**Dial weighing scale with a pan on top, 200 g**

**Who needs it and why**
- Small post desks, sweet and spice counters, and home kitchens weigh light things many times a day.
- They want a scale that is always ready: no batteries, no mains, no loose weights.
- It isn't for legal trade, so it needs no verification mark.

**What it must do**
- Weigh 20 to 200 g in 1 g steps, in one clockwise turn of a pointer.
- Evenly spaced divisions, at least 1.25 mm apart.
- Read within 1 g, with the load in the middle or 40 mm off it, from 10 to 35 °C.
- Zero shifts at least 20 g each way by hand, without tools, and stays put.
- The works can set the full-load reading with a 200 g check weight.

**Pan**
- Loading area at least 80 x 100 mm, with sides that stop round goods rolling off.
- Touches food; wiped with a wet cloth daily.
- Tilts no more than 0.5° when the load moves from one side to the other.

**Size and mass**
- At most 150 mm wide, 150 mm deep and 215 mm high.
- At most 1.1 kg.

**Duty**
- 100 weighings a day for ten years, on a counter with some dust.
- A 1 kg parcel put anywhere on the pan by mistake does no lasting harm.

**Business**
- 20,000 a year.
- Works cost at most €12.

**Maker**
- A light-metalware and instrument firm with die casting, machining, presses, moulding, welding, turning, gear cutting, folding and assembly. Painters, platers, foundries, spring makers, and glass, bearing and electronics suppliers are within reach.

## Design

**What one gram means**

The full load is 200 g, or 1.96 N. One gram is only 0.01 N, so friction decides whether the scale works. The hardest case is 200 g set 40 mm off centre: 1.96 N × 40 mm = 78 N mm, which something must carry without rubbing. The 1 kg parcel is a strength case, and its excess must bypass whatever measures the load.

**Spring or pendulum**

A pendulum doesn't drift with temperature. But its divisions are uneven without a cam, and with a 40° swing a table 1° out of level shifts the reading by 200/40 = 5 g. A spring stretches in proportion to load, which gives the even dial directly. I take two springs side by side, with the pan's load midway between them.

**Keeping the pan upright**

A pan on a sliding post is the simplest guide. With bushes 92 mm apart, the off-centre load presses each with 78/92 = 0.85 N. At a friction coefficient of 0.2 the two bushes hold back 0.34 N, or 35 g, so the post is out.

Two equal levers, 51 mm long and 92 mm apart, carry the same 0.85 N on pins of 0.75 mm radius. Four joints give 4 × 0.85 × 0.2 × 0.75/51 = 0.010 N, about 1 g. A load to one side is carried by the left and right pins, only 63 mm apart, which makes it about 1.5 g. That is more than a whole division, so plain pins are out here too. Each lever end turns on a ball bearing instead, shielded from dust and oiled, not greased. At about 0.015 N mm each, the eight hold back 8 × 0.015/51 = 0.0024 N, or 0.24 g. At about €0.40 apiece they take over a quarter of the works cost.

The levers' pins, ground to 1.49 mm, needn't turn in bracket and frame. Those holes are reamed to 1.5 mm after coating, since play there tilts the pan. The other pivots keep plain 1.5 mm pins in 1.6 mm holes, oiled.

The levers join a bracket on the back wall to an inverted U frame. The frame's 1.9 mm steel legs pass through the roof and carry the pan.

**From 14 mm of pan to one turn**

The dial comes first. Its ticks start on a 45.5 mm radius, so they are 2π × 45.5/200 = 1.43 mm apart. The bezel around it is 136 mm across, which sets the scale's width.

The pinion has 22 teeth of module 0.3, so one turn takes 20.7 mm of rack. A rack fixed to the frame would be simplest. But the frame can float 0.6 mm sideways in its levers, as much as the working depth of these teeth. So a separate rack lever drives the rack: a link pulls it at 44 mm from its pivot, and the rack hangs at 65 mm. The pan then sinks 20.7 × 44/65 = 14.0 mm, or 0.07 mm per gram.

The teeth have 0.03 mm of backlash, worth 0.3 g at the rack. A weak spring draws the rack sideways into mesh and takes it up.

Pan, zero knob, springs and link lie in one plane, with the link midway between the springs. The frame's rocking in its pin play then hardly reaches the pointer.

**The springs**

Together they need 1.96/14.0 = 0.14 N/mm. They also hold up 1.92 N of pan, frame and levers, which keeps the frame clear of its stops. Music wire softens in the warm: 15 K would add about 0.8 g at full load. So each is wound from Ni-Span-C, an alloy whose stiffness hardly changes, 0.5 mm thick and 7 mm outside. At a shear modulus of about 66,000 MPa, 66,000 × 0.5⁴/(8 × 6.5³ × 0.07) = 27 turns give each its 0.07 N/mm. Aged to hold its stiffness within 0.003% per kelvin, it drifts by 200 × 15 × 0.00003 = 0.09 g.

At the lower stop, with their upper ends raised 3 mm by the zero setting, each carries 2.25 N, and the hook bends at 2.25 × 3.25 mm / 0.0123 mm³ = 595 MPa, under half of the 1,300 MPa or so that such wire bears when drawn and aged.

**Zero, span and stops**

The springs hang from a bar on the thread of a knurled knob under the pan. Half a turn moves it 0.35 mm, or 5 g. The thread locks itself.

For span, the link's upper stud sits on a slider on the rack lever. Moving it 1 mm changes the ratio by 1/44, or 4.5 g at full load, and it has 2 mm each way.

A screw in the base catches the cross bar between the frame's legs at 110% of the stroke. A lifted pan stops after 2 mm, when the frame meets the roof. The rack stays in mesh at both ends.

**A case from sheet**

A die-cast zinc case is tempting. Base, walls and roof come to about 65,000 mm². At 1.5 mm thick that is some 640 g, against about 370 g in thin steel, and the scale would pass 1.1 kg. So the case is low-carbon steel, 0.76 mm thick, spot-welded and painted, with 0.61 mm side covers that screw on. At 20,000 a year it can pay for dies:

- Base, dial cup, dial, bezel and pan are drawn, which asks for rounded corners and holes pierced afterwards. The pan's rim is then curled under. The ticks, and a numeral at every 20 g, are coined into the dial.
- Housing, back wall, levers, frame and cross bar come from progressive dies with bends. Holes keep clear of the bends, and the frame's pivots are drilled in one jig after bending.
- The back wall is a separate piece, because a U as deep as the housing would close round its punch.
- Flat plates are blanked. Threads in thin sheet get weld nuts or tapped collars.
- The rack is blanked and its fine teeth are cut. The brass pinion is turned and hobbed.
- Pins and studs are cold-headed, the guide levers' pins from ground wire.

Screws, nuts, E-clips, rivets and ball bearings are bought in standard sizes, and the 134 × 2 mm glass is bought cut to size. The springs are wound and aged to order.

**The pointer**

The aluminium pointer's brass hub is pressed on a 1:20 taper, so it can be set at zero and pulled off again. Pressed with 100 N, it holds 100 × 0.15/(0.15 + 0.025) × 0.65 mm = 56 N mm. I estimate 15 N mm when 200 g runs the frame into its stop; this needs testing. The 1 kg parcel strikes harder, and its torque must be worked out too.

**Putting it together**

1. Weld base, housing, back wall and dial cup, then paint. Fit the stop screw.
2. Press the bearings into the guide levers. Screw in the hinge bracket with these levers, and pin on the rack lever.
3. Fit the riveted pinion unit with its rack, then the rack spring.
4. Lower in the zero bracket with knob, hanger and springs.
5. Lower the frame through the roof, pin it, screw in the cross bar, hook on the springs and fit the link.
6. Fit pan, dial and pointer. Set span and stop.
7. Hook on the bezel with its glass, clip it, and close the sides.

**Check against the brief**

- 200 g in one clockwise turn: met, with the span set.
- Division spacing: met, 1.43 mm.
- Within 1 g, load in the middle: to be tested. I estimate up to 0.4 g of friction in the works, 0.24 g in the bearings, and 0.09 g from the springs 15 K away from the setting temperature: 0.73 g in all. That leaves out tooth errors: 0.03 mm at the rack is another 0.3 g, which would pass the limit, so rack and pinion together must be held to 0.02 mm, or 0.2 g.
- Within 1 g, 40 mm off centre: to be tested. On plain pins, friction could reach 1.9 g until the case is tapped. In the bearings, at a friction coefficient of about 0.002, the load to one side adds only 4 × 78/63 × 0.002 × 0.75/51 = 0.00015 N, or 0.02 g, which makes 0.75 g in all. A friction test must confirm it. With the load to the front or rear, pivots spaced 0.1 mm differently on bracket and frame would add 200 × 40 × 0.1/(51 × 92) = 0.17 g, so the two spacings must be gauged to match within 0.03 mm, or 0.05 g.
- Zero range: met, 28 g up to the roof stop and 43 g down.
- Zero staying put: to be tested. The thread locks itself, and 15 K moves zero by about 0.1 g, since the springs also carry the dead weight.
- Setting with a 200 g weight: not shown. The slider gives 9 g each way, or 4.5%, but wire 0.01 mm too thick stiffens a spring by 8%. The springs must be sorted to suit.
- Loading area: met, 83 × 103 mm between the bends, with 80 × 100 mm flat into its corners. Two screw heads stand 1.5 mm proud in it.
- Sides: met. A wall 10 mm high runs all round; a pan bent without drawing would be open at its corners.
- Wiping: met. The sheet and the two screws in it are stainless. The rim is curled under, since a plain edge 0.46 mm thick could cut a wiping hand.
- Pan tilt: to be tested. Plain pins in 1.6 mm holes would let one leg rise 0.2 mm and the other sink 0.2 mm over 63 mm, 0.36° each way and 0.7° in all. Each joint now has 0.02 mm of play in its bearing and 0.01 mm at each of the pin's two fits. One leg can then rise 0.04 mm and the other sink as much, 0.15° in all; the levers' twist under load comes on top and must be measured. Beyond 0.35°, the levers need thicker sheet.
- Size: met, 136 mm wide, about 131 mm deep, and 195 mm high with the pan lifted to its stop.
- Mass: met, 0.95 kg.
- Ten years' duty: to be tested, over 365,000 weighings in dust, for wear of teeth and plain pins and fatigue of the spring hooks.
- 1 kg parcel: to be tested. The stop takes up to 8.1 N, with the zero setting at its lowest. What a parcel at the pan's edge does to levers and frame is still to be calculated.
- Works cost: not costed. Plain pins, die-made sheet parts and standard fasteners serve it, but the bearings add about €3.20, over a quarter of the €12, and the alloy springs and drawn pan add more. All this must be costed before release.

Other weak spots: an overloaded scale stops with its pointer at 20 g, which can mislead. The stop screw must be set higher, to halt it below 20 g, where nothing is weighed. There is no damper, so the pointer swings before it settles; timing it must show whether one is needed. The roof opening lets in some dust, and needs a shield if the duty test shows wear from it.

**Stray grams, open costs**

The tests and calculations named above and the costing still hold up the release, the friction test first.

design.py (build123d, millimetres) builds the pieces and their assembly, and ends with product, the parts list, where each made piece names the folder of its shop programs. Its other words: bodies: what moves as one, the first standing still; joins: how the copies of a body hold; joints: a tree, each at 0 in the pose drawn; flexible: thin and springy; stops: copies that meet at the end of a range; loops: pins that close a linkage; couples: gears, screws, belts and cables; springs: their two ends; order: each copy with the way it comes from, and how far; show: about six seconds of the product at work; along: threaded on before the wire is fixed; carries: the load of its use; yearly: how many are made in a year; spec: the ratings, loads, sizes and flows of such a product; turn: leaves its place by turning. Part 1 of 2:

FILE: design.py
"""Top-pan spring dial scale, 200 g by 1 g."""
from math import acos, asin, cos, degrees, pi, radians, sin, sqrt, tan

from build123d import *


# Screws and pivots
M3, M3_PITCH, M3_CLEAR = 3, 0.5, 3.4
SCREW_L, LONG_SCREW_L, STOP_SCREW_L, SCREW_HEAD = 5, 6, 16, (5.5, 2.1)
M2, M2_PITCH, M2_CLEAR = 2, 0.4, 2.2
SPAN_SCREW_L, SPAN_SCREW_HEAD = 4, (3.8, 1.4)
PIN_D, PIN_HOLE, PIN_HEAD, PIN_TIP = 1.5, 1.6, (2.6, 0.7), 1.2  # every pivot gets a drop of clock oil
PIN_CLIP, KNOB_CLIP = (1.2, 3, 0.3), (3.2, 7, 0.6)  # DIN 6799: groove, outside, thickness
HINGE_PIN_D, HINGE_PIN_HOLE = 1.49, 1.5  # the guide levers' ground pins, in holes reamed to a push fit after coating
BEARING = (1.5, 4, 2, 5, 0.6)  # F681X ZZ: bore, outside, width, flange's diameter and thickness
END_PIN = 1.5, 8, 0.3  # ISO 8752: diameter, length, wall
PIN_GROOVE_W = 0.5  # as wide as the narrowest grooving blade
CLIP_PLAY, PILOT_PLAY, END_PLAY, SIDE_PLAY = 0.05, 0.06, 0.15, 0.3
M2_NUT, M3_NUT = (2, 4, 1.6), (3, 5.5, 2.4)  # ISO 4032: thread, flats, height
M3_WELD, M4_WELD = (3, 7.5, 3, 4.5, 0.55), (4, 9, 3.5, 6, 0.65)  # DIN 929: thread, flats, height, sheet's hole, pilot's height
M3_WASHER, M5_WASHER = (3.2, 7, 0.5), (5.3, 10, 1)  # ISO 7089: bore, outside, thickness

# Base
BASE_T, BASE_W, BASE_R, BASE_Y = 0.76, 119, 8, 7.5
BASE_L = 128
RIM_H, RIM_R, BRIM_W = 3, 2.3, 9.5
PLINTH_H, PLINTH_R, PLINTH_BLEND = 9, 10, 4
BASE_HOLE, BASE_HOLE_IN = 2.5, 6.5
BOSS_D, BOSS_TOP, BOSS_H = 40, 14, 3  # carries the stop screw

# Housing and side covers
CASE_T, CASE_W, TOP_Z, FRONT_Y, REAR_Y, LEAN = 0.76, 81, 140, -32, 52, 4
CASE_R, EDGE_R = 3.5, 1
FOOT_L, WALL_FLANGE, TOP_FLANGE, REAR_LIP, REAR_LAP = 11, 5, 11, 13, 8
OPENING, OPENING_R, OPENING_Y = (74, 27), 6, 6
SHAFT_WINDOW, DIMPLE_D, DIMPLE_H, DIMPLE_PITCH = 9, 7, 2, 30
COVER_T, COVER_INSET, COVER_SCREW_AT = 0.61, 0.8, (26, 134)
TAB_W, TAB_H, TAB_PITCH, TAB_SLOT = 10, 4, 50, (1, 11)

# Dial; depths run along its axis, forward from the housing's face
DIAL_Z, DIAL_T, DIAL_D, DIAL_FLAT_D, DIAL_MOUTH_D, DIAL_H, DIAL_R = 78.5, 0.76, 134.5, 121, 128, 8, 1.5
DIAL_HOLE, DIAL_SCREW_PITCH = 4, 61
TICKS, TICK_RING, QUARTER_IN, DIAMOND = 200, 45.5, 1, 1.3
GRAM_TICK, TEN_TICK, RING_LINE = (3.5, 0.5, 0.15), (5, 0.6, 0.22), (0.5, 0.16)  # length, width, depth
NUMERAL_STEP, NUMERAL_FOOT, NUMERAL_LINE, DIGIT_W, DIGIT_PITCH = 20, 52, (0.5, 0.15), 2, 3
DIGITS = {  # each drawn in one stroke, 2 wide and 4 high
    "0": [(0, 0), (0, 4), (2, 4), (2, 0), (0, 0)],
    "1": [(0.4, 3.2), (1.2, 4), (1.2, 0)],
    "2": [(0, 4), (2, 4), (2, 2), (0, 2), (0, 0), (2, 0)],
    "4": [(1.5, 0), (1.5, 4), (0, 1.3), (2, 1.3)],
    "6": [(2, 4), (0, 4), (0, 0), (2, 0), (2, 2), (0, 2)],
    "8": [(0, 2), (0, 4), (2, 4), (2, 0), (0, 0), (0, 2), (2, 2)],
}
BEZEL_T, BEZEL_D, BEZEL_BORE, BEZEL_H, BEZEL_R, BEZEL_PLAY = 0.38, 136, 129.5, 8, 1.45, 0.3
BEAD_H, BEAD_D = 0.35, (130.2, 131.7)  # the bezel's lip lies this far behind its bead; where the step begins and ends
CUP_T, CUP_D, CUP_R, CUP_WINDOW = 0.61, 130.6, 1.8, 8
CUP_H, CUP_RIM_D = CUP_T + DIAL_H - DIAL_T, BEZEL_D - 2 * BEZEL_T - BEZEL_PLAY
LUG_W, LUG_PITCH, LUG_D, LUG_SLOT = 6, 40, 136.6, (1, 7)  # two lugs at the foot of the cup's rim, on which the bezel hooks
GASKET_D, GASKET_BORE, GASKET_T, GASKET_SQUEEZE = 135, 129, 2, 0.7
LENS_D, LENS_T = 134, 2
LENS_AT = CUP_T + DIAL_H + GASKET_T - GASKET_SQUEEZE
BEZEL_AT = LENS_AT + LENS_T + BEZEL_T + BEAD_H
STRAP_T, STRAP_W, STRAP_R, STRAP_FRONT = 0.4, 4, 1.8, 3.4
STRAP_REAR, PIP_DROP, PIP_D, PIP_H, PIP_HOLE = 8, 6.2, 1, 0.45, 2

# Pointer
POINTER_T, POINTER_AT, POINTER_HUB, POINTER_HOLE, HUB_BLEND = 0.2, 5.3, 12.6, 2.6, 1.5
BLADE = [(1.8, 0), (1, 39), (0.3, 40), (0.3, 52), (0, 52)]
BLADE_RIB, BLADE_RIB_AT = (0.5, 28, 0.3), 22
NECK, SHIELD = [(3.6, -4), (4.2, -8.2), (9, -7.4)], [(9, -7.4), (6.8, -19), (0, -29.5)]
# The window is widened until the tail balances the flat tip
WINDOW_TOP, WINDOW_SIDE = [(0, -8.4), (2.6, -10.7), (6.4, -11.4)], [(6.4, -11.4), (4.6, -18.5), (0, -25.5)]
CONE_D, CONE_RIM, CONE_H, CONE_TOP, CONE_SLOT = 7, 0.6, 2.6, 2.2, (0.5, 1.6)
CONE_BORE, SPIGOT_D, SPIGOT_HEAD = 1.2, 2.5, (3.4, 0.35)

# Pinion, rack and their carrier
MODULE, TEETH, PRESSURE, BACKLASH = 0.3, 22, 20, 0.03
PITCH_R, TOOTH_PITCH = MODULE * TEETH / 2, pi * MODULE
GEAR_W, HUB_D, REAR_JOURNAL_L = 2.5, 2.5, 2
STEM_TAPER, STEM_L, STEM_TIGHT = 1 / 20, 5.2, 0.01  # the pointer's hub is pressed on this taper at zero, and can be pulled off again
STEM_D = PIN_D - STEM_TAPER * STEM_L
PLATE_T, PLATE_W, PLATE_H, PLATE_ARM, PLATE_COLLAR_H = 1.9, 44, 33, 14, 1.2
PLATE_AT = -DIMPLE_H - CASE_T - PLATE_T
BRIDGE_T, BRIDGE_W, BRIDGE_SPAN, BRIDGE_H = 0.91, 20, 12, 10
RIVET_D, RIVET_HOLE, RIVET_HEAD, RIVET_PITCH = 2, 2.1, (3.5, 1.2), 24
RACK_T, RACK_AT, RACK_BACK, RACK_L, RACK_GAPS, SPARE_GAPS = 0.76, -9.4, 7.5, 55, 36, 8
RACK_PLAY, RACK_ROOM = 0.15, (0.8, 0.3)  # in the guides: on each face; before the teeth and behind the back
RACK_EAR, RACK_NECK, RACK_SLOT, RACK_EYE, EYE_D = (5, 6.6), (4.5, 10.5), 3.6, (5.2, -8), 1.5

# Levers
HINGE_T, HINGE_Y, UPPER_Z, LOWER_Z, MIDDLE_Z = 0.91, 44, 118, 26, 105
EAR_W, HINGE_SCREW_PITCH, RIB = 8, 44, (3, 56, 1.5)
LEVER_T, LEVER_H, GUIDE_L, GUIDE_WEB, GUIDE_RIB, GUIDE_RIB_AT = 0.91, 7, 51, (8, 34), (5, 50, 2.2), 21
FORK_W, FORK_WEB, FORK_KNEE, LINK_ARM, RACK_ARM = 23, (8, 24), 48, 44, 65
LINK_T, LINK_L, LINK_W = 0.91, 48, 5
STUD_COLLAR, STUD_TAIL = (4, 1.2), 3.6
LINK_SEAT = LINK_T / 2 + END_PLAY  # the link stands on the centre plane
SLIDER_T, SLIDER_FROM, SLIDER_KNEE, SLIDER_COLLAR_H, SPAN_SCREWS, SPAN_TRAVEL = 0.91, 12, 33, 0.8, (16, 26), 2
STROKE = 2 * pi * PITCH_R * LINK_ARM / RACK_ARM  # the pan's travel for 200 g
OVER_TRAVEL, LIFT = 0.1 * STROKE, 2  # to the stop screw, and up to the roof

# Frame and pan
FRAME_T, FRAME_W, FRAME_R, STRIP_W, PAN_Z = 1.9, 65, 2, 12.7, 183
PIN_FORWARD, EAR_FORWARD, FRAME_TAIL = 7, 11, 4
FRAME_COLLAR_H = 0.6  # gives the pan screws one diameter of thread
STRIP_T, STRIP_L, JOGGLE_AT, JOGGLE_L = 1.52, 104, 8, 5
BAR_T, BAR_H, BAR_R, BAR_AT, BAR_FLANGE = 1.21, 16, 1, 7.5, 12
BAR_SCREW_PITCH, BAR_SCREW_Y, BAR_COLLAR_H = 6.8, -7.4, 1.1
POST_RIGHT, FLAG_FRONT, FLAG_NECK, FLAG_HEAD, FLAG_SLIT = 12, 7.5, 4.5, 6, 1.8
PAN_T, PAN_W, PAN_L, PAN_RISE, PAN_WING, PAN_BEND_R, PAN_CORNER = 0.46, 89, 109, 10, 70, 4, 8  # width, length and corners at the foot of the walls
PAN_CURL, PAN_CURL_R = 2, 0.7
PAN_SCREW, PAN_SCREW_HEAD, PAN_SCREW_PITCH, PAN_HOLE = (2.5, 6), (5.7, 1.5), 44, 2.9

# Zero setting and springs
ZERO_T, ZERO_PLATE = 0.91, (54, 45)
ZERO_HOLES = [(side * x, y) for x, y in ((23, -18.5), (12, 18.5)) for side in (-1, 1)]
SEAT, SEAT_R, SEAT_H = (34, 16), 4, 3.5
KNOB_D, KNOB_RIM, KNOB_H, KNOB_PIP, CROWN_R = 12, 4.2, 5.3, (4, 0.6), 15
KNURLS, KNURL_LEAN, KNURL_DEEP = 32, 30, 0.3
KNOB_JOURNAL, KNOB_HOLE, KNOB_SHOULDER, KNOB_TIP = 4.9, 5, 6, (3, 1.8)
ZERO_THREAD, ZERO_PITCH, ZERO_RELIEF, ZERO_TRAVEL = 4, 0.7, (3, 1.5), 3  # M4
HANGER_T, HANGER_W = 1.21, 11
LEG_W, LEG_DROP, TONGUE_W, HOOK_HOLE, HOOK_WEB = 11, 6.2, 4, 2.5, 2.5
SPRING_WIRE, SPRING_D, SPRING_PITCH = 0.5, 7, 40
RACK_SPRING_WIRE, RACK_SPRING_D = 0.2, 3.3

FULL_WEIGHT, DEAD_WEIGHT = 1.96, 1.92  # newtons: 200 g, and what hangs on the springs with the pan empty
RACK_SPRING_RATE, RACK_SPRING_PULL = 0.015, 0.045  # N/mm and N

# The linkage with the pan empty; both kinds of lever lie level at half load
DIAL = Plane((0, FRONT_Y, DIAL_Z), x_dir=(1, 0, 0), z_dir=(0, -cos(radians(LEAN)), sin(radians(LEAN))))
GUIDE_TILT, FORK_TILT = asin(STROKE / 2 / GUIDE_L), asin(STROKE / 2 / LINK_ARM)
PIN_Y, PIN_Z = HINGE_Y - GUIDE_L * cos(GUIDE_TILT), UPPER_Z + STROKE / 2
LEVER_GAP = UPPER_Z - LOWER_Z
# Pan, knob, springs and link lie in one plane, with the link midway between the springs,
# so that the reading stays the same when the frame rocks in the play of its pins
FRAME_Y, FRAME_Z = PIN_Y + PIN_FORWARD, PIN_Z - LEVER_GAP - FRAME_TAIL
BAR_Z = FRAME_Z + BAR_AT
LINK_TOP = Vector(0, HINGE_Y - LINK_ARM * cos(FORK_TILT), MIDDLE_Z + STROKE / 2)
LINK_TILT = asin((LINK_TOP.Y - FRAME_Y) / LINK_L)
LINK_FOOT = Vector(0, FRAME_Y, LINK_TOP.Z - LINK_L * cos(LINK_TILT))
TIP_TILT = FORK_TILT + radians(LEAN)
RACK_STUD = Vector(FORK_W / 2 - LEVER_T, HINGE_Y - RACK_ARM * cos(TIP_TILT), MIDDLE_Z + RACK_ARM * sin(TIP_TILT))
RACK_TOP = DIAL.to_local_coords(RACK_STUD).Y
RACK_EAR_X = RACK_STUD.X - STUD_COLLAR[1] - END_PLAY - RACK_T / 2
UPPER_STOP, LOWER_STOP = asin((STROKE / 2 + LIFT) / GUIDE_L), -asin((STROKE / 2 + OVER_TRAVEL) / GUIDE_L)
LEG_Y = ZERO_PLATE[1] / 2 + 2 * ZERO_T
SEAT_Y, TONGUE_END = FRAME_Y - OPENING_Y, LEG_Y + 1.5
KNOB_Z = TOP_Z + ZERO_T + SEAT_H + M5_WASHER[2]
KNOB_GRIP = M5_WASHER[2] + ZERO_T + END_PLAY
KNOB_SHANK = KNOB_GRIP + KNOB_CLIP[2] + CLIP_PLAY + KNOB_SHOULDER  # the hanger's nut runs between this shoulder and the end pin
END_PIN_AT = KNOB_SHANK + M4_WELD[2] + 2 * ZERO_TRAVEL + END_PIN[0] / 2
KNOB_L = END_PIN_AT + END_PIN[0] / 2 + KNOB_TIP[1]
HANGER_Z = KNOB_Z - KNOB_SHANK - ZERO_TRAVEL - M4_WELD[4] + HANGER_T / 2
GUIDE_W = FRAME_W + 2 * (SIDE_PLAY + BEARING[2] - BEARING[4])  # the bearings' flanges lie outside the levers
HINGE_GRIP, FORK_GRIP, STUD_GRIP = (stack + 2 * END_PLAY for stack in (GUIDE_W + 2 * BEARING[4], FORK_W, LINK_T))
TAB_AT = [(side * (CASE_W + COVER_T) / 2, end * TAB_PITCH / 2) for side in (-1, 1) for end in (-1, 1)]

UP, DOWN = (Align.CENTER, Align.CENTER, Align.MIN), (Align.CENTER, Align.CENTER, Align.MAX)


def front_y(z):
    """Where the housing's leaning face is at height z."""
    return FRONT_Y + (z - DIAL_Z) * tan(radians(LEAN))


def folded(plane, points, t, width, r=None):
    """Sheet t thick, folded along a centre line with inside radii r, and centred on the plane."""
    radii = r if isinstance(r, list) else [r or t] * (len(points) - 2)
    with BuildPart() as sheet:
        with BuildSketch(plane):
            with BuildLine():
                FilletPolyline(points, radius=[k + t / 2 for k in radii])
            trace(line_width=t)
        extrude(amount=width / 2, both=True)
    return sheet.part


def channel(plane, across, high, t, width, r=None):
    """A U of these outside sizes, with its back on the plane's x axis."""
    x = (across - t) / 2
    return folded(plane, [(-x, high), (-x, t / 2), (x, t / 2), (x, high)], t, width, r)


def turned(points):
    """A round piece from its (radius, height) outline."""
    with BuildPart() as piece:
        with BuildSketch(Plane.XZ):
            Polygon(*points, align=None)
        revolve(axis=Axis.Z)
    return piece.part


def spun(points, t, radii):
    """A round pressing from its centre line and inside radii."""
    with BuildPart() as piece:
        with BuildSketch(Plane.XZ):
            with BuildLine():
                FilletPolyline(points, radius=[k + t / 2 for k in radii])
            trace(line_width=t)
        revolve(axis=Axis.Z)
    return piece.part


def base_form(inset):
    """The solid under the base's outer face, or under a face that lies inset below it."""
    brim = BRIM_W + inset * (sqrt(2) - 1)
    with BuildPart() as form:
        with BuildSketch():
            RectangleRounded(BASE_W - 2 * inset, BASE_L - 2 * inset, BASE_R - inset)
        extrude(amount=RIM_H - inset)
        fillet(form.edges().group_by(Axis.Z)[-1], RIM_R - inset)
        with BuildSketch(Plane.XY.offset(RIM_H - inset)):
            RectangleRounded(BASE_W - 2 * brim, BASE_L - 2 * brim, PLINTH_R + BRIM_W - brim)
        extrude(amount=PLINTH_H - RIM_H, taper=45)
        fillet(form.faces().filter_by(Plane.XY).sort_by(Axis.Z)[1].inner_wires()[0].edges(), PLINTH_BLEND + inset)
        fillet(form.edges().group_by(Axis.Z)[-1], PLINTH_BLEND - 1 - inset)
        with Locations((0, FRAME_Y - BASE_Y, PLINTH_H - inset)):
            Cone(BOSS_D / 2, BOSS_TOP / 2, BOSS_H, align=UP)
        fillet(form.edges(Select.LAST).filter_by(GeomType.CIRCLE), PLINTH_BLEND)
    return form.part


def make_base():
    with BuildPart() as base:
        add(base_form(0))
        add(base_form(BASE_T), mode=Mode.SUBTRACT)
        with BuildSketch():
            with GridLocations(BASE_W - 2 * BASE_HOLE_IN, BASE_L - 2 * BASE_HOLE_IN, 2, 2):
                Circle(BASE_HOLE / 2)
            with Locations(TAB_AT):  # slots for the covers' tabs
                SlotOverall(TAB_SLOT[1], TAB_SLOT[0], rotation=90)
            with Locations((0, FRAME_Y - BASE_Y)):  # for the stop screw's nut
                Circle(M3_WELD[3] / 2)
        extrude(amount=PLINTH_H + BOSS_H, mode=Mode.SUBTRACT)
    return base.part


# Faces of the housing, looking inward, and what is formed in them
FRONT_IN = Plane(DIAL.origin, x_dir=(1, 0, 0), z_dir=-DIAL.z_dir)
DIMPLES = [FRONT_IN.shift_origin(DIAL.from_local_coords((side * DIMPLE_PITCH / 2, 0))) for side in (-1, 1)]
DIAL_SCREWS = [DIAL.from_local_coords((side * DIAL_SCREW_PITCH / 2, 0)) for side in (-1, 1)]
ZERO_SCREWS = [(x, OPENING_Y + y, TOP_Z) for x, y in ZERO_HOLES]
HINGE_SCREWS = [(side * HINGE_SCREW_PITCH / 2, REAR_Y, z) for side in (-1, 1) for z in (LOWER_Z, UPPER_Z)]
CASE_NUTS = [
    *[Plane(at, (1, 0, 0), FRONT_IN.z_dir) for at in DIAL_SCREWS],
    *[Plane(at, (1, 0, 0), (0, 0, -1)) for at in ZERO_SCREWS],
    *[Plane((side * CASE_W / 2, *COVER_SCREW_AT), (0, 1, 0), (-side, 0, 0)) for side in (-1, 1)],
]


BAND_W, FLANGE_RELIEF = CASE_W - 2 * (EDGE_R + CASE_T), 1
CORNER = CASE_R + CASE_T + 0.5
FLANGE_FOOT = PLINTH_H + 2 * CASE_T + FLANGE_RELIEF


def make_housing():
    """Front wall and roof, with a lip that laps over the back wall."""
    t = CASE_T
    foot, roof, rear = PLINTH_H + t / 2, TOP_Z - t / 2, REAR_Y + t / 2
    toe, brow = (front_y(z) + t / 2 / cos(radians(LEAN)) for z in (foot, roof))
    low, high = FLANGE_FOOT, TOP_Z - CORNER
    middle, first, last = (low + high) / 2, front_y(TOP_Z) + WALL_FLANGE + FLANGE_RELIEF / 2, REAR_Y + t - CORNER
    with BuildPart() as housing:
        band = [(rear, TOP_Z - REAR_LIP), (rear, roof), (brow, roof), (toe, foot), (toe + FOOT_L, foot)]
        add(folded(Plane.YZ, band, t, BAND_W, [CASE_R, CASE_R, t]))
        add(channel(Plane((0, front_y(middle), middle), (1, 0, 0), DIAL.y_dir), CASE_W, WALL_FLANGE, t, high - low, EDGE_R))
        add(channel(Plane((0, (first + last) / 2, TOP_Z), (1, 0, 0), (0, 1, 0)), CASE_W, TOP_FLANGE, t, last - first, EDGE_R))
        tips = housing.edges().filter_by(lambda e: abs(e.length - t) < 0.01)
        fillet(tips.filter_by(Axis.X) + tips.filter_by(Axis.Z).group_by(Axis.Z)[0], 1.5)
        with BuildSketch(Plane((0, OPENING_Y, TOP_Z))):
            RectangleRounded(*OPENING, OPENING_R)
            RectangleRounded(LEG_W + 2, TONGUE_END + SIDE_PLAY, 1, align=(Align.CENTER, Align.MIN))  # notch for the zero bracket's leg
        extrude(amount=-t, mode=Mode.SUBTRACT)
        with Locations(FRONT_IN):
            Cylinder(SHAFT_WINDOW / 2, t, align=UP, mode=Mode.SUBTRACT)
        with Locations(DIMPLES):  # they sink the carrier's screws behind the dial
            with Locations((0, 0, t)):
                Cone(DIMPLE_D / 2 + DIMPLE_H, DIMPLE_D / 2, DIMPLE_H, align=UP)
            Cone(DIMPLE_D / 2 + DIMPLE_H, DIMPLE_D / 2, DIMPLE_H, align=UP, mode=Mode.SUBTRACT)
            Cylinder(M3_CLEAR / 2, DIMPLE_H + t, align=UP, mode=Mode.SUBTRACT)
        with Locations(CASE_NUTS):
            Cylinder(M3_WELD[3] / 2, t, align=UP, mode=Mode.SUBTRACT)
    return housing.part

def make_back_wall():
    """A piece of its own, since a U as deep as the housing would close round the punch"""
    t = CASE_T
    foot, rear, low, high = PLINTH_H + t / 2, REAR_Y - t / 2, FLANGE_FOOT, TOP_Z - TOP_FLANGE - FLANGE_RELIEF
    with BuildPart() as wall:
        add(folded(Plane.YZ, [(rear, TOP_Z - REAR_LIP + REAR_LAP), (rear, foot), (rear - FOOT_L, foot)], t, BAND_W))
        add(channel(Plane((0, REAR_Y, (low + high) / 2), (1, 0, 0), (0, 0, -1)), CASE_W, WALL_FLANGE, t, high - low, EDGE_R))
        tips = wall.edges().filter_by(lambda e: abs(e.length - t) < 0.01)
        fillet(tips.filter_by(Axis.X) + tips.filter_by(Axis.Z).group_by(Axis.Y)[0], 1.5)
        with Locations([Plane(at, z_dir=(0, 1, 0)) for at in HINGE_SCREWS]):
            Hole(M3_CLEAR / 2, t)
    return wall.part


def make_side_cover():
    top, rear = TOP_Z - COVER_INSET, REAR_Y - COVER_INSET
    with BuildPart() as cover:
        with BuildSketch() as outline:
            Polygon((front_y(PLINTH_H) + COVER_INSET, PLINTH_H), (rear, PLINTH_H), (rear, top), (front_y(top) + COVER_INSET, top), align=None)
            fillet(outline.vertices().group_by(Axis.Y)[-1], CASE_R)
            fillet(outline.vertices().group_by(Axis.Y)[0], 1)
            with Locations((BASE_Y, PLINTH_H)), GridLocations(TAB_PITCH, 0, 2, 1):  # tabs
                RectangleRounded(TAB_W, 2 * TAB_H, 1.5)
            with Locations(COVER_SCREW_AT):
                Circle(M3_CLEAR / 2, mode=Mode.SUBTRACT)
        extrude(amount=COVER_T)
    return cover.part


CUP_LINE = [(0, CUP_T / 2), ((CUP_D - CUP_T) / 2, CUP_T / 2), ((CUP_D - CUP_T) / 2, CUP_H - CUP_T / 2), (LUG_D / 2, CUP_H - CUP_T / 2)]
DIAL_LINE = [(0, DIAL_T / 2), (DIAL_FLAT_D / 2, DIAL_T / 2), (DIAL_MOUTH_D / 2, DIAL_H - DIAL_T / 2), (DIAL_D / 2, DIAL_H - DIAL_T / 2)]
BEZEL_LINE = [(BEZEL_BORE / 2, BEAD_H + BEZEL_T / 2), (BEAD_D[0] / 2, BEAD_H + BEZEL_T / 2), (BEAD_D[1] / 2, BEZEL_T / 2),
              ((BEZEL_D - BEZEL_T) / 2, BEZEL_T / 2), ((BEZEL_D - BEZEL_T) / 2, BEZEL_H)]
BEZEL_RADII = [3 * BEZEL_T, 3 * BEZEL_T, BEZEL_R]
LUG_SLOT_AT = BEZEL_AT - CUP_H + CUP_T - LUG_SLOT[0] / 2

def make_dial_cup():
    with BuildPart() as cup:
        add(spun(CUP_LINE, CUP_T, [CUP_R, CUP_R]))
        with BuildSketch() as rim:
            Circle(CUP_RIM_D / 2)
            with GridLocations(LUG_PITCH, 0, 2, 1):
                Rectangle(LUG_W, LUG_D, align=(Align.CENTER, Align.MAX))
            fillet([v for v in rim.vertices() if -CUP_RIM_D / 2 < v.Y < -LUG_PITCH], CUP_T / 2)
        extrude(amount=CUP_H, mode=Mode.INTERSECT)
        Hole(SHAFT_WINDOW / 2)
        with GridLocations(DIMPLE_PITCH, 0, 2, 1):
            Hole(CUP_WINDOW / 2)
        with GridLocations(DIAL_SCREW_PITCH, 0, 2, 1):
            Hole(M3_CLEAR / 2)
        with Locations((0, BEZEL_D / 2 - PIP_DROP)):
            Hole(PIP_HOLE / 2)
    return cup.part


def vee(length, width, depth):
    """A straight V-shaped stroke along x, sunk below z = 0."""
    with BuildPart() as stroke:
        with BuildSketch(Plane.YZ):
            Polygon((-width / 2, 0), (0, -depth), (width / 2, 0), align=None)
        extrude(amount=length)
    return stroke.part


def graduation():
    """Coined strokes: a ring, a tick for each gram, a diamond at each five, a long tick at each ten."""
    width, depth = RING_LINE
    gram, ten, quarter = vee(*GRAM_TICK), vee(*TEN_TICK), Pos(-QUARTER_IN) * vee(QUARTER_IN + TEN_TICK[0], *TEN_TICK[1:])
    ticks = [place * (gram if n % 10 else ten if n % (TICKS // 4) else quarter) for n, place in enumerate(PolarLocations(TICK_RING, TICKS))]
    with BuildPart() as diamond:
        for side, mode in ((1, Mode.ADD), (-1, Mode.SUBTRACT)):
            with BuildSketch():
                Rectangle(DIAMOND + side * width, DIAMOND + side * width, rotation=45)
            extrude(amount=-depth, taper=side * 55, mode=mode)
    diamonds = PolarLocations(TICK_RING + GRAM_TICK[0] + DIAMOND / 2, TICKS // 10, 5 * 360 / TICKS) * diamond.part
    ring = turned([(TICK_RING - width / 2, 0), (TICK_RING, -depth), (TICK_RING + width / 2, 0)])
    return Pos(Z=DIAL_T) * (ring + [*ticks, *diamonds])


def numeral(n):
    """Strokes of a numeral that stands on x = 0, with its top toward +x."""
    text = str(n)
    left = (DIGIT_PITCH * (len(text) - 1) + DIGIT_W) / 2
    lines = [[(v, left - DIGIT_PITCH * k - u) for u, v in DIGITS[digit]] for k, digit in enumerate(text)]
    return [stroke for line in lines for stroke in zip(line, line[1:])]


def make_dial():
    with BuildPart() as dial:
        add(spun(DIAL_LINE, DIAL_T, [DIAL_R, DIAL_R]))
        Hole(DIAL_HOLE / 2)
        with GridLocations(DIAL_SCREW_PITCH, 0, 2, 1):
            Hole(M3_CLEAR / 2)
        add(graduation(), mode=Mode.SUBTRACT)
        with BuildSketch(Plane.XY.offset(DIAL_T)):
            for n in range(0, TICKS, NUMERAL_STEP):
                with PolarLocations(NUMERAL_FOOT, 1, 90 - n * 360 / TICKS):
                    for start, end in numeral(n):
                        SlotArc(Edge.make_line(start, end), NUMERAL_LINE[0])
        extrude(amount=-NUMERAL_LINE[1], mode=Mode.SUBTRACT)
    return dial.part


def make_bezel():
    """It hooks on the cup's lugs and swings shut against the gasket; the clip holds its top."""
    with BuildPart() as bezel:
        add(spun(BEZEL_LINE, BEZEL_T, BEZEL_RADII))
        with BuildSketch(Plane.ZX):  # slots for the lugs
            with Locations((LUG_SLOT_AT, 0)), GridLocations(0, LUG_PITCH, 1, 2):
                Rectangle(*LUG_SLOT)
        extrude(amount=BEZEL_D, mode=Mode.SUBTRACT)
    return bezel.part


def make_lens_gasket():
    return washer(GASKET_BORE, GASKET_D, GASKET_T)


def make_lens():
    return Cylinder(LENS_D / 2, LENS_T, align=UP)


def make_bezel_clip():
    t = STRAP_T
    rear, front = -t / 2, BEZEL_AT + t / 2
    with BuildPart() as clip:
        add(folded(Plane.YZ, [(-STRAP_REAR, rear), (t / 2, rear), (t / 2, front), (-STRAP_FRONT, front)], t, STRAP_W, STRAP_R))
        fillet(clip.edges().filter_by(Axis.Z).filter_by(lambda e: e.length < 2 * t and e.center().Y < -3), 0.8)
        for z, mode in ((0, Mode.ADD), (-t, Mode.SUBTRACT)):  # a pip that snaps into the cup's back
            with Locations((0, -PIP_DROP, z)):
                Cone(PIP_D / 2 + PIP_H, PIP_D / 2, PIP_H, align=UP, mode=mode)
    return clip.part


def make_pointer():
    with BuildPart() as pointer:
        with BuildSketch() as outline:
            with BuildLine():
                Polyline(SHIELD[-1], *reversed(BLADE), NECK[0])
                ThreePointArc(*NECK)
                ThreePointArc(*SHIELD)
            make_face()
            with BuildLine():
                ThreePointArc(*WINDOW_TOP)
                ThreePointArc(*WINDOW_SIDE)
                Line(WINDOW_SIDE[-1], WINDOW_TOP[0])
            make_face(mode=Mode.SUBTRACT)
            mirror(about=Plane.YZ)
            Circle(POINTER_HUB / 2)
            fillet([v for v in outline.vertices() if abs(Vector(v).length - POINTER_HUB / 2) < 0.01 and abs(v.Y) > 1], HUB_BLEND)
            Circle(POINTER_HOLE / 2, mode=Mode.SUBTRACT)
        extrude(amount=POINTER_T)
        rib_w, rib_l, rib_h = BLADE_RIB
        for z, mode in ((POINTER_T, Mode.ADD), (0, Mode.SUBTRACT)):  # the blade's crown
            with BuildSketch(Plane((0, BLADE_RIB_AT, z))):
                SlotOverall(rib_l + 2 * rib_h, rib_w + 2 * rib_h, rotation=90)
            extrude(amount=rib_h, taper=45, mode=mode)
    return pointer.part


CONE_LINE = [(CONE_D / 2, 0), (CONE_D / 2, CONE_RIM), (CONE_TOP / 2, CONE_H)]


def slit_cone(spigot):
    """The pointer's hub with this outline behind its cone."""
    with BuildPart() as hub:
        add(turned([(0, spigot[0][1]), *spigot, *CONE_LINE, (0, CONE_H)]))
        Hole(CONE_BORE / 2)
        with Locations((0, 0, CONE_H)):
            Box(CONE_D, *CONE_SLOT, align=DOWN, mode=Mode.SUBTRACT)
    return hub.part


def make_pointer_hub():
    """Its spigot is riveted over behind the pointer, and its bore has the stem's taper"""
    d, h = SPIGOT_HEAD
    length = CONE_H + POINTER_T + h
    with BuildPart() as hub:
        add(slit_cone([(d / 2, -POINTER_T - h), (d / 2, -POINTER_T), (SPIGOT_D / 2, -POINTER_T), (SPIGOT_D / 2, 0)]))
        with Locations((0, 0, CONE_H)):
            Cone((CONE_BORE + STEM_TAPER * length) / 2, CONE_BORE / 2, length, align=DOWN, mode=Mode.SUBTRACT)
    return hub.part


def tooth_gap():
    """One involute gap of the pinion, about the x axis."""
    a = radians(PRESSURE)
    base, root, tip = PITCH_R * cos(a), PITCH_R - 1.25 * MODULE, PITCH_R + 1.3 * MODULE
    start = (TOOTH_PITCH / 2 + BACKLASH) / (2 * PITCH_R) - tan(a) + a
    radii = [base + (tip - base) * (k / 5) ** 2 for k in range(6)]
    flank = [Vector(r, 0).rotate(Axis.Z, degrees(start + tan(acos(base / r)) - acos(base / r))) for r in radii]
    foot = Vector(root, 0).rotate(Axis.Z, degrees(start))
    with BuildSketch() as gap:
        with BuildLine():
            Spline(*flank)
            Polyline(flank[0], foot, (foot.X, 0))
            Line(flank[-1], (flank[-1].X, 0))
            mirror(about=Plane.XZ)
        make_face()
    return gap.sketch


HUB_FRONT, HUB_REAR = PLATE_AT - END_PLAY, PLATE_AT - BRIDGE_H + END_PLAY
GEAR_D, GEAR_AT = 2 * (PITCH_R + MODULE), RACK_AT - GEAR_W / 2
STEM_AT = POINTER_AT + POINTER_T + CONE_H - (PIN_D - CONE_BORE - STEM_TIGHT) / STEM_TAPER
SHAFT_REAR, STEM_LEAD = HUB_REAR - REAR_JOURNAL_L, (0.2, 0.1)
SHAFT_FRONT = STEM_AT + STEM_L + STEM_LEAD[0]


def make_pinion_shaft():
    steps = [(PIN_D, SHAFT_REAR, STEM_AT), (HUB_D, HUB_REAR, HUB_FRONT), (GEAR_D, GEAR_AT, GEAR_AT + GEAR_W)]
    with BuildPart() as shaft:
        for d, start, end in steps:
            with Locations((0, 0, start)):
                Cylinder(d / 2, end - start, align=UP)
        with Locations((0, 0, STEM_AT)):
            Cone(PIN_D / 2, STEM_D / 2, STEM_L, align=UP)
        with Locations((0, 0, SHAFT_FRONT)):
            Cone(STEM_D / 2, STEM_D / 2 - STEM_LEAD[1], STEM_LEAD[0], align=DOWN)
        with BuildSketch(Plane.XY.offset(GEAR_AT)):
            with PolarLocations(0, TEETH, 180 / TEETH):
                add(tooth_gap())
        extrude(amount=GEAR_W, mode=Mode.SUBTRACT)
    return shaft.part


def make_pinion_plate():
    with BuildPart() as plate:
        with BuildSketch() as outline:
            Rectangle(BRIDGE_W, PLATE_H)
            Rectangle(PLATE_W, PLATE_ARM)
            fillet(outline.vertices(), 2)
            Circle(PIN_HOLE / 2, mode=Mode.SUBTRACT)
            with GridLocations(0, RIVET_PITCH, 1, 2):
                Circle(RIVET_HOLE / 2, mode=Mode.SUBTRACT)
        extrude(amount=PLATE_T)
        with GridLocations(DIMPLE_PITCH, 0, 2, 1):
            Cylinder((M3 + PLATE_T) / 2, PLATE_COLLAR_H, align=DOWN)
            Hole(M3 / 2)
    return plate.part


def make_pinion_bridge():
    t = BRIDGE_T
    leg, top = (BRIDGE_SPAN + t) / 2, -BRIDGE_H - t / 2
    left, right = PITCH_R - MODULE - RACK_ROOM[0], RACK_BACK + RACK_ROOM[1]
    with BuildPart() as bridge:
        add(folded(Plane.YZ, [(-PLATE_H / 2, -t / 2), (-leg, -t / 2), (-leg, top), (leg, top), (leg, -t / 2), (PLATE_H / 2, -t / 2)], t, BRIDGE_W))
        fillet(bridge.edges().filter_by(Axis.Z).filter_by(lambda e: abs(e.center().Y) > PLATE_H / 2 - t), 2)
        Hole(PIN_HOLE / 2)
        with GridLocations(0, RIVET_PITCH, 1, 2):
            Hole(RIVET_HOLE / 2)
        with Locations(((left + right) / 2, 0, RACK_AT - PLATE_AT)):  # slots that guide the rack
            Box(right - left, PLATE_H, RACK_T + 2 * RACK_PLAY, mode=Mode.SUBTRACT)
    return bridge.part


RACK_FIRST_GAP = -RACK_TOP - SPARE_GAPS * TOOTH_PITCH


def rack_blank():
    """The ear reaches over the blade, so that stud, spring and teeth pull in one plane and the guides don't rub."""
    t, tips, (top, foot), (half_w, half_l) = RACK_T, PITCH_R - MODULE, RACK_NECK, (size / 2 for size in RACK_EAR)
    with BuildPart() as rack:
        with BuildSketch(Plane.XZ.offset(top)):  # the bend
            with Locations((RACK_EAR_X - 1.5 * t, -1.5 * t)):
                Circle(2 * t)
                Circle(t, mode=Mode.SUBTRACT)
                Rectangle(2 * t, 2 * t, align=Align.MIN, mode=Mode.INTERSECT)
            Polygon((RACK_BACK, -t / 2), (RACK_EAR_X - 1.5 * t, -t / 2), (RACK_EAR_X - 1.5 * t, t / 2), (RACK_BACK, t / 2), align=None)
        extrude(amount=foot - top)
        with BuildSketch(Plane.YZ.offset(RACK_EAR_X - t / 2)) as ear:
            Polygon((-foot, -half_l), (half_w, -half_l), (half_w, half_l), (-half_w, half_l), (-half_w, -1.5 * t), (-foot, -1.5 * t), align=None)
            fillet([v for v in ear.vertices() if abs(v.Y) > 2 * t], 1.5)
            SlotOverall(RACK_SLOT, PIN_HOLE, rotation=90, mode=Mode.SUBTRACT)
        extrude(amount=t)
        with BuildSketch(Plane.XY.offset(-t / 2)) as blade:
            Polygon((tips, -RACK_L), (RACK_BACK, -RACK_L), (RACK_BACK, -top), (tips, -top), align=None)
            fillet(blade.vertices().sort_by_distance((RACK_BACK, -top))[1:], 1)
            with Locations(RACK_EYE):
                Circle(EYE_D / 2, mode=Mode.SUBTRACT)
        extrude(amount=t)
    return rack.part


def make_rack():
    flank = tan(radians(PRESSURE))
    mouth, floor = TOOTH_PITCH / 4 + MODULE * flank, TOOTH_PITCH / 4 - 1.25 * MODULE * flank
    with BuildPart() as rack:
        add(rack_blank())
        with BuildSketch():
            with Locations([(PITCH_R, RACK_FIRST_GAP + k * TOOTH_PITCH) for k in range(RACK_GAPS)]):
                Polygon((-MODULE, -mouth), (1.25 * MODULE, -floor), (1.25 * MODULE, floor), (-MODULE, mouth), align=None)
        extrude(amount=RACK_T, both=True, mode=Mode.SUBTRACT)
    return rack.part


HINGE_REACH = REAR_Y - CASE_T - HINGE_Y
WAIST_W = FORK_W - 2 * LEVER_T - 2 * SIDE_PLAY
HINGE_NUTS = [(x, z - LOWER_Z) for x, _, z in HINGE_SCREWS]
RIB_AT = (MIDDLE_Z - LOWER_Z) / 2


def make_hinge_bracket():
    t, (rib_w, rib_l, rib_h) = HINGE_T, RIB
    with BuildPart() as bracket:
        for across, y in ((FRAME_W, 0), (WAIST_W, MIDDLE_Z - LOWER_Z), (FRAME_W, LEVER_GAP)):
            add(channel(Plane.XZ.offset(-y), across, HINGE_REACH + EAR_W / 2, t, EAR_W))
        fillet(bracket.edges().filter_by(Axis.X).group_by(Axis.Z)[-1], EAR_W / 2 - 0.5)
        with BuildSketch():
            with Locations((0, LEVER_GAP / 2)):
                Rectangle(WAIST_W - 5 * t, LEVER_GAP)
            with Locations((0, 0), (0, LEVER_GAP)):
                RectangleRounded(FRAME_W - 5 * t, EAR_W + 4, 1)
        extrude(amount=t)
        for z, mode in ((t, Mode.ADD), (0, Mode.SUBTRACT)):  # stiffening rib
            with BuildSketch(Plane((0, RIB_AT, z))):
                SlotOverall(rib_l + 2 * rib_h, rib_w + 2 * rib_h, rotation=90)
            extrude(amount=rib_h, taper=45, mode=mode)
        with Locations(HINGE_NUTS):
            Hole(M3_WELD[3] / 2)
        for z, hole in ((LOWER_Z, HINGE_PIN_HOLE), (MIDDLE_Z, PIN_HOLE), (UPPER_Z, HINGE_PIN_HOLE)):
            with Locations(Plane((0, z - LOWER_Z, HINGE_REACH), z_dir=(1, 0, 0))):
                Hole(hole / 2)
    return bracket.part


def lever(across, web, arms, tip_holes, pivot_hole=PIN_HOLE):
    """A flanged lever with its pivot on the x axis: a web between a left and a right arm, each through its stations."""
    top = LEVER_H / 2 + 2 * LEVER_T
    with BuildPart() as piece:
        add(channel(Plane((0, 0, top), (1, 0, 0), (0, 1, 0)), across, top - LEVER_H / 2 + 1, LEVER_T, web[1] - web[0]).moved(Pos(0, -sum(web) / 2)))
        for x, stations, tip_hole in zip((LEVER_T - across / 2, across / 2), arms, tip_holes):
            with BuildSketch(Plane.YZ.offset(x)):
                for start, end in zip([(0, 0), *stations], stations):
                    SlotArc(Edge.make_line(start, end), LEVER_H)
                Circle(pivot_hole / 2, mode=Mode.SUBTRACT)
                with Locations(stations[-1]):
                    Circle(tip_hole / 2, mode=Mode.SUBTRACT)
            extrude(amount=-LEVER_T)
    return piece.part


def make_guide_lever():
    rib_w, rib_l, rib_h = GUIDE_RIB
    with BuildPart() as guide:
        add(lever(GUIDE_W, GUIDE_WEB, 2 * [[(-GUIDE_L, 0)]], 2 * [BEARING[1]], BEARING[1]))
        for z, mode in ((LEVER_T, Mode.ADD), (2 * LEVER_T, Mode.SUBTRACT)):  # stiffening rib
            with BuildSketch(Plane((0, -GUIDE_RIB_AT, LEVER_H / 2 + z), (1, 0, 0), (0, 0, -1))):
                SlotOverall(rib_l + 2 * rib_h, rib_w + 2 * rib_h)
            extrude(amount=rib_h, taper=45, mode=mode)
    return guide.part


def make_rack_lever():
    """The right arm carries the span slider and the rack; the left ends level with the rack's eye, so that the spring pulls it only sideways."""
    knee, (tip, eye) = (-FORK_KNEE, 0), (Vector(-RACK_ARM, y).rotate(Axis.Z, -LEAN) for y in (0, RACK_EYE[1]))  # square to the rack at half load
    with BuildPart() as fork:
        add(lever(FORK_W, FORK_WEB, [[knee, eye], [knee, tip]], [HOOK_HOLE, M2_CLEAR]))
        with BuildSketch(Plane.YZ.offset(FORK_W / 2)), Locations([(-y, 0) for y in SPAN_SCREWS]):
            SlotCenterToCenter(2 * SPAN_TRAVEL, M2_CLEAR)
        extrude(amount=-LEVER_T, mode=Mode.SUBTRACT)
    return fork.part


SLIDER_COLLARS = [Plane((FORK_W / 2 - LEVER_T - SLIDER_T, -y, 0), z_dir=(-1, 0, 0)) for y in SPAN_SCREWS]

def make_span_slider():
    """It holds the link's top on the centre plane; shifted by 1 mm, it changes the reading at 200 g by 4.5 g.
    Its screws lie behind the frame's leg, and are reached straight from the right with the cover off."""
    t = SLIDER_T
    arm, seat = FORK_W / 2 - LEVER_T - t / 2, LINK_SEAT + STUD_COLLAR[1] + t / 2
    with BuildPart() as slider:
        add(folded(Plane.XY, [(arm, -SLIDER_FROM), (arm, -SLIDER_KNEE), (seat, -SLIDER_KNEE), (seat, -LINK_ARM - LEVER_H / 2)], t, LEVER_H))
        ends = slider.edges().filter_by(Axis.X).group_by(Axis.Y)
        fillet(ends[0] + ends[-1], 1.5)
        with Locations(SLIDER_COLLARS):
            Cylinder((M2 + t) / 2, SLIDER_COLLAR_H, align=UP)
            Hole(M2 / 2, 2 * t)
        with Locations(Plane((seat, -LINK_ARM, 0), z_dir=(1, 0, 0))):
            Hole(M2_CLEAR / 2)
    return slider.part


def make_link():
    with BuildPart() as link:
        with BuildSketch():
            SlotCenterToCenter(LINK_L, LINK_W)
            with GridLocations(LINK_L, 0, 2, 1):
                Circle(PIN_HOLE / 2, mode=Mode.SUBTRACT)
        extrude(amount=LINK_T)
    return link.part


def journal(grip, d=PIN_D):
    """Outline of a pin from its shoulder at 0, past the clip's groove, to its tip."""
    r, groove, far = d / 2, PIN_CLIP[0] / 2, grip + PIN_GROOVE_W
    return [(r, 0), (r, grip), (groove, grip), (groove, far), (r, far), (r, far + PIN_TIP - 0.2), (r - 0.2, far + PIN_TIP), (0, far + PIN_TIP)]


PIN_HEAD_LINE = [(0, -PIN_HEAD[1]), (PIN_HEAD[0] / 2 - 0.25, -PIN_HEAD[1]), (PIN_HEAD[0] / 2, 0.25 - PIN_HEAD[1]), (PIN_HEAD[0] / 2, 0)]


def make_hinge_pin():
    return turned(PIN_HEAD_LINE + journal(HINGE_GRIP, HINGE_PIN_D))


def make_lever_pin():
    return turned(PIN_HEAD_LINE + journal(FORK_GRIP))


def make_pivot_stud():
    flats, h = STUD_COLLAR
    with BuildPart() as stud:
        add(turned([(0, -h - STUD_TAIL), (M2 / 2 - 0.25, -h - STUD_TAIL), (M2 / 2, 0.25 - h - STUD_TAIL), (M2 / 2, 0), *journal(STUD_GRIP)]))
        with BuildSketch():
            RegularPolygon(flats / 2, 6, major_radius=False)
        extrude(amount=-h)
    return stud.part


FRAME_H = PAN_Z - FRAME_Z
FRAME_PINS = [(-PIN_FORWARD, FRAME_TAIL + z) for z in (0, LEVER_GAP)]
BAR_SCREWS = [(BAR_H + side * BAR_SCREW_PITCH) / 2 for side in (-1, 1)]

def make_frame():
    edge, shoulder = STRIP_W / 2, TOP_Z - CASE_T - LIFT - FRAME_Z  # the upper ears meet the roof when the pan is lifted
    root, ear = shoulder + FRAME_R, -EAR_FORWARD
    with BuildPart() as frame:
        add(channel(Plane((0, 0, FRAME_H), (1, 0, 0), (0, 1, 0)), FRAME_W, FRAME_H - root, FRAME_T, STRIP_W, FRAME_R))
        with Locations((0, 0, FRAME_H - FRAME_T)), GridLocations(PAN_SCREW_PITCH, 0, 2, 1):
            Cylinder((PAN_SCREW[0] + FRAME_T) / 2, FRAME_COLLAR_H, align=DOWN)
            Hole(PAN_SCREW[0] / 2)
        for x in (-FRAME_W / 2, FRAME_W / 2 - FRAME_T):  # the legs inside the housing, with ears for the pins and the cross bar
            with BuildSketch(Plane.YZ.offset(x)) as leg:
                Polygon((edge, 0), (edge, root), (-edge, root), (-edge, shoulder), (ear, shoulder), (ear, LEVER_GAP), (-edge, LEVER_GAP),
                        (-edge, BAR_AT + BAR_H + 1), (ear, BAR_AT + BAR_H + 1), (ear, 0), align=None)
                fillet(leg.vertices().sort_by(Axis.Y)[:-2], 1)
                with Locations(FRAME_PINS):
                    Circle(HINGE_PIN_HOLE / 2, mode=Mode.SUBTRACT)
                with Locations([(BAR_SCREW_Y, BAR_AT + z) for z in BAR_SCREWS]):
                    Circle(M3_CLEAR / 2, mode=Mode.SUBTRACT)
            extrude(amount=FRAME_T)
    return frame.part


def make_pan_strip():
    t = STRIP_T
    half = [(JOGGLE_AT, -FRAME_T - t / 2), (JOGGLE_AT + JOGGLE_L, -t / 2), (STRIP_L / 2, -t / 2)]
    with BuildPart() as strip:
        add(folded(Plane.YZ, [(-y, z) for y, z in reversed(half)] + half, t, STRIP_W))
        fillet(strip.edges().filter_by(Axis.Z).filter_by(lambda e: abs(e.center().Y) > STRIP_L / 2 - t), 1)
    return strip.part


BAR_COLLARS = [Plane((side * (FRAME_W / 2 - FRAME_T - BAR_T), BAR_SCREW_Y, z), z_dir=(-side, 0, 0)) for side in (-1, 1) for z in BAR_SCREWS]


def make_cross_bar():
    """The springs hook in its upper edge; a flag reaches back over it, to hold the link's foot midway between them."""
    t, stud_z, flag_x = BAR_T, LINK_FOOT.Z - BAR_Z, LINK_SEAT + STUD_COLLAR[1]
    low, high, r = BAR_H + FLAG_SLIT, stud_z - FLAG_HEAD / 2 - FLAG_SLIT, FLAG_HEAD / 2
    front, neck = -FLAG_FRONT, FLAG_NECK - FLAG_FRONT
    with BuildPart() as bar:
        add(channel(Plane((0, t / 2, BAR_H / 2), (1, 0, 0), (0, 0, -1)), FRAME_W - 2 * FRAME_T, BAR_FLANGE + t / 2, t, BAR_H, BAR_R))
        fillet(bar.edges().filter_by(Axis.X).group_by(Axis.Y)[0], 1.5)
        with Locations(BAR_COLLARS):
            Cylinder((M3 + t) / 2, BAR_COLLAR_H, align=UP)
            Hole(M3 / 2, 2 * t)
        with BuildSketch(Plane.XZ.offset(-t / 2)) as post:
            Polygon((flag_x + 2 * t, BAR_H), (POST_RIGHT, BAR_H), (POST_RIGHT, high), (flag_x + 2 * t, high), align=None)
            fillet(post.vertices().sort_by_distance((POST_RIGHT, high))[0], 2)
        extrude(amount=t)
        add(folded(Plane.XY.offset((low + high) / 2), [(flag_x + 3 * t, 0), (flag_x + t / 2, 0), (flag_x + t / 2, neck - 1)], t, high - low))
        with BuildSketch(Plane.YZ.offset(flag_x)) as flag:
            Polygon((neck, low), (neck, stud_z - r), (r, stud_z - r), (r, stud_z + r), (front, stud_z + r), (front, low), align=None)
            fillet([v for v in flag.vertices() if abs(v.X - neck) > 0.01], 2)
            with Locations((0, stud_z)):
                Circle(M2_CLEAR / 2, mode=Mode.SUBTRACT)
        extrude(amount=t)
        with Locations(Plane((0, 0, BAR_H - HOOK_WEB - HOOK_HOLE / 2), (1, 0, 0), (0, 1, 0))), GridLocations(SPRING_PITCH, 0, 2, 1):
            Hole(HOOK_HOLE / 2)
    return bar.part


def pan_wall(foot):
    """Centre line of the pan's wall and curled rim, from the wall's foot outward."""
    top, out = PAN_RISE - PAN_T / 2, foot + (PAN_RISE - PAN_T) / tan(radians(PAN_WING))
    return [(foot, PAN_T / 2), (out, top), (out + PAN_CURL, top), (out + PAN_CURL, top - PAN_CURL), (out, top - PAN_CURL)]


def make_pan():
    """Drawn, with its edge curled under all round; the corners are quarters of a round dish."""
    t, radii = PAN_T, [PAN_BEND_R, PAN_CURL_R, PAN_CURL_R, PAN_CURL_R]
    corner_x, corner_y = PAN_W / 2 - PAN_CORNER, PAN_L / 2 - PAN_CORNER
    with BuildPart() as quarter:
        add(spun([(0, t / 2), *pan_wall(PAN_CORNER)], t, radii))
        Box(PAN_W, PAN_L, 4 * PAN_RISE, align=(Align.MIN, Align.MIN, Align.CENTER), mode=Mode.INTERSECT)
    with BuildPart() as pan:
        for plane, foot, length in ((Plane.XZ, PAN_W / 2, 2 * corner_y), (Plane.YZ, PAN_L / 2, 2 * corner_x)):
            half = pan_wall(foot)
            add(folded(plane, [(-x, z) for x, z in reversed(half)] + half, t, length, radii[::-1] + radii))
        for turn, x, y in ((0, 1, 1), (90, -1, 1), (180, -1, -1), (270, 1, -1)):
            add(Pos(x * corner_x, y * corner_y, 0) * Rot(Z=turn) * quarter.part)
        with GridLocations(PAN_SCREW_PITCH, 0, 2, 1):
            Hole(PAN_HOLE / 2)
    return pan.part


def make_zero_bracket():
    t = ZERO_T
    with BuildPart() as bracket:
        add(folded(Plane.YZ, [(ZERO_PLATE[1] / 2 - 1, t / 2), (LEG_Y, t / 2), (LEG_Y, HANGER_Z - LEG_DROP - TOP_Z)], t, LEG_W))
        fillet(bracket.edges().filter_by(Axis.Y).group_by(Axis.Z)[0], 1)
        with Locations((0, LEG_Y, HANGER_Z - TOP_Z)):  # this slot keeps the hanger from turning
            Box(TONGUE_W + SIDE_PLAY, 2 * t, HANGER_T + 2 * (ZERO_TRAVEL + 2 * SIDE_PLAY), mode=Mode.SUBTRACT)
        with BuildSketch():
            RectangleRounded(*ZERO_PLATE, 3)
            with Locations(ZERO_HOLES):
                Circle(M3_CLEAR / 2, mode=Mode.SUBTRACT)
        extrude(amount=t)
        for z, mode in ((t, Mode.ADD), (0, Mode.SUBTRACT)):  # raised seat
            with BuildSketch(Plane((0, SEAT_Y, z))):
                RectangleRounded(SEAT[0] + 2 * SEAT_H, SEAT[1] + 2 * SEAT_H, SEAT_R + SEAT_H)
            extrude(amount=SEAT_H, taper=45, mode=mode)
        with Locations((0, SEAT_Y)):
            Hole(KNOB_HOLE / 2)
    return bracket.part


CROWN_EDGE = (KNOB_PIP[0] + KNOB_PIP[1]) / 2
KNOB_THREAD_START, KNOB_THREAD_END = END_PIN[0] / 2 - END_PIN_AT, -KNOB_SHANK - ZERO_RELIEF[1]


def make_zero_knob():
    r, journal_r, groove, thread, neck = KNOB_D / 2, KNOB_JOURNAL / 2, KNOB_CLIP[0] / 2, ZERO_THREAD / 2, ZERO_RELIEF[0] / 2
    shoulder, clip, top = -KNOB_SHANK, KNOB_SHOULDER - KNOB_SHANK, KNOB_H + KNOB_PIP[1]
    tip = KNOB_TIP[0] / 2
    with BuildPart() as knob:
        with BuildSketch(Plane.XZ):
            with BuildLine():
                Polyline(
                    (CROWN_EDGE, KNOB_H), (KNOB_PIP[0] / 2, top), (0, top), (0, -KNOB_L), (tip, -KNOB_L),
                    (tip, KNOB_THREAD_START), (thread, KNOB_THREAD_START + thread - tip),
                    (thread, KNOB_THREAD_END), (neck, KNOB_THREAD_END), (neck, shoulder), (journal_r, shoulder),
                    (journal_r, clip), (groove, clip), (groove, -KNOB_GRIP), (journal_r, -KNOB_GRIP), (journal_r, 0),
                    (r - 0.3, 0), (r, 0.3), (r, KNOB_RIM))
                RadiusArc((CROWN_EDGE, KNOB_H), (r, KNOB_RIM), CROWN_R)
            make_face()
        revolve(axis=Axis.Z)
        with Locations(Plane((0, 0, -END_PIN_AT), z_dir=(0, 1, 0))):  # for the end pin
            Hole(END_PIN[0] / 2)
        for lean in (-KNURL_LEAN, KNURL_LEAN):  # diamond knurl
            with PolarLocations(r + KNURL_DEEP, KNURLS), Locations(Location((0, 0, KNOB_RIM / 2), (lean, 0, 0))):
                Box(sqrt(8) * KNURL_DEEP, sqrt(8) * KNURL_DEEP, 2 * KNOB_RIM, rotation=(0, 0, 45), mode=Mode.SUBTRACT)
    return knob.part


def make_spring_hanger():
    with BuildPart() as hanger:
        with BuildSketch() as outline:
            Rectangle(SPRING_PITCH + HOOK_WEB, HANGER_W)
            Rectangle(TONGUE_W, TONGUE_END - SEAT_Y, align=(Align.CENTER, Align.MIN))
            fillet(outline.vertices(), 1)
            Circle(M4_WELD[3] / 2, mode=Mode.SUBTRACT)
            with GridLocations(SPRING_PITCH - HOOK_WEB - HOOK_HOLE, 0, 2, 1):  # the springs hook through these and round the ends
                Circle(HOOK_HOLE / 2, mode=Mode.SUBTRACT)
        extrude(amount=HANGER_T / 2, both=True)
    return hanger.part
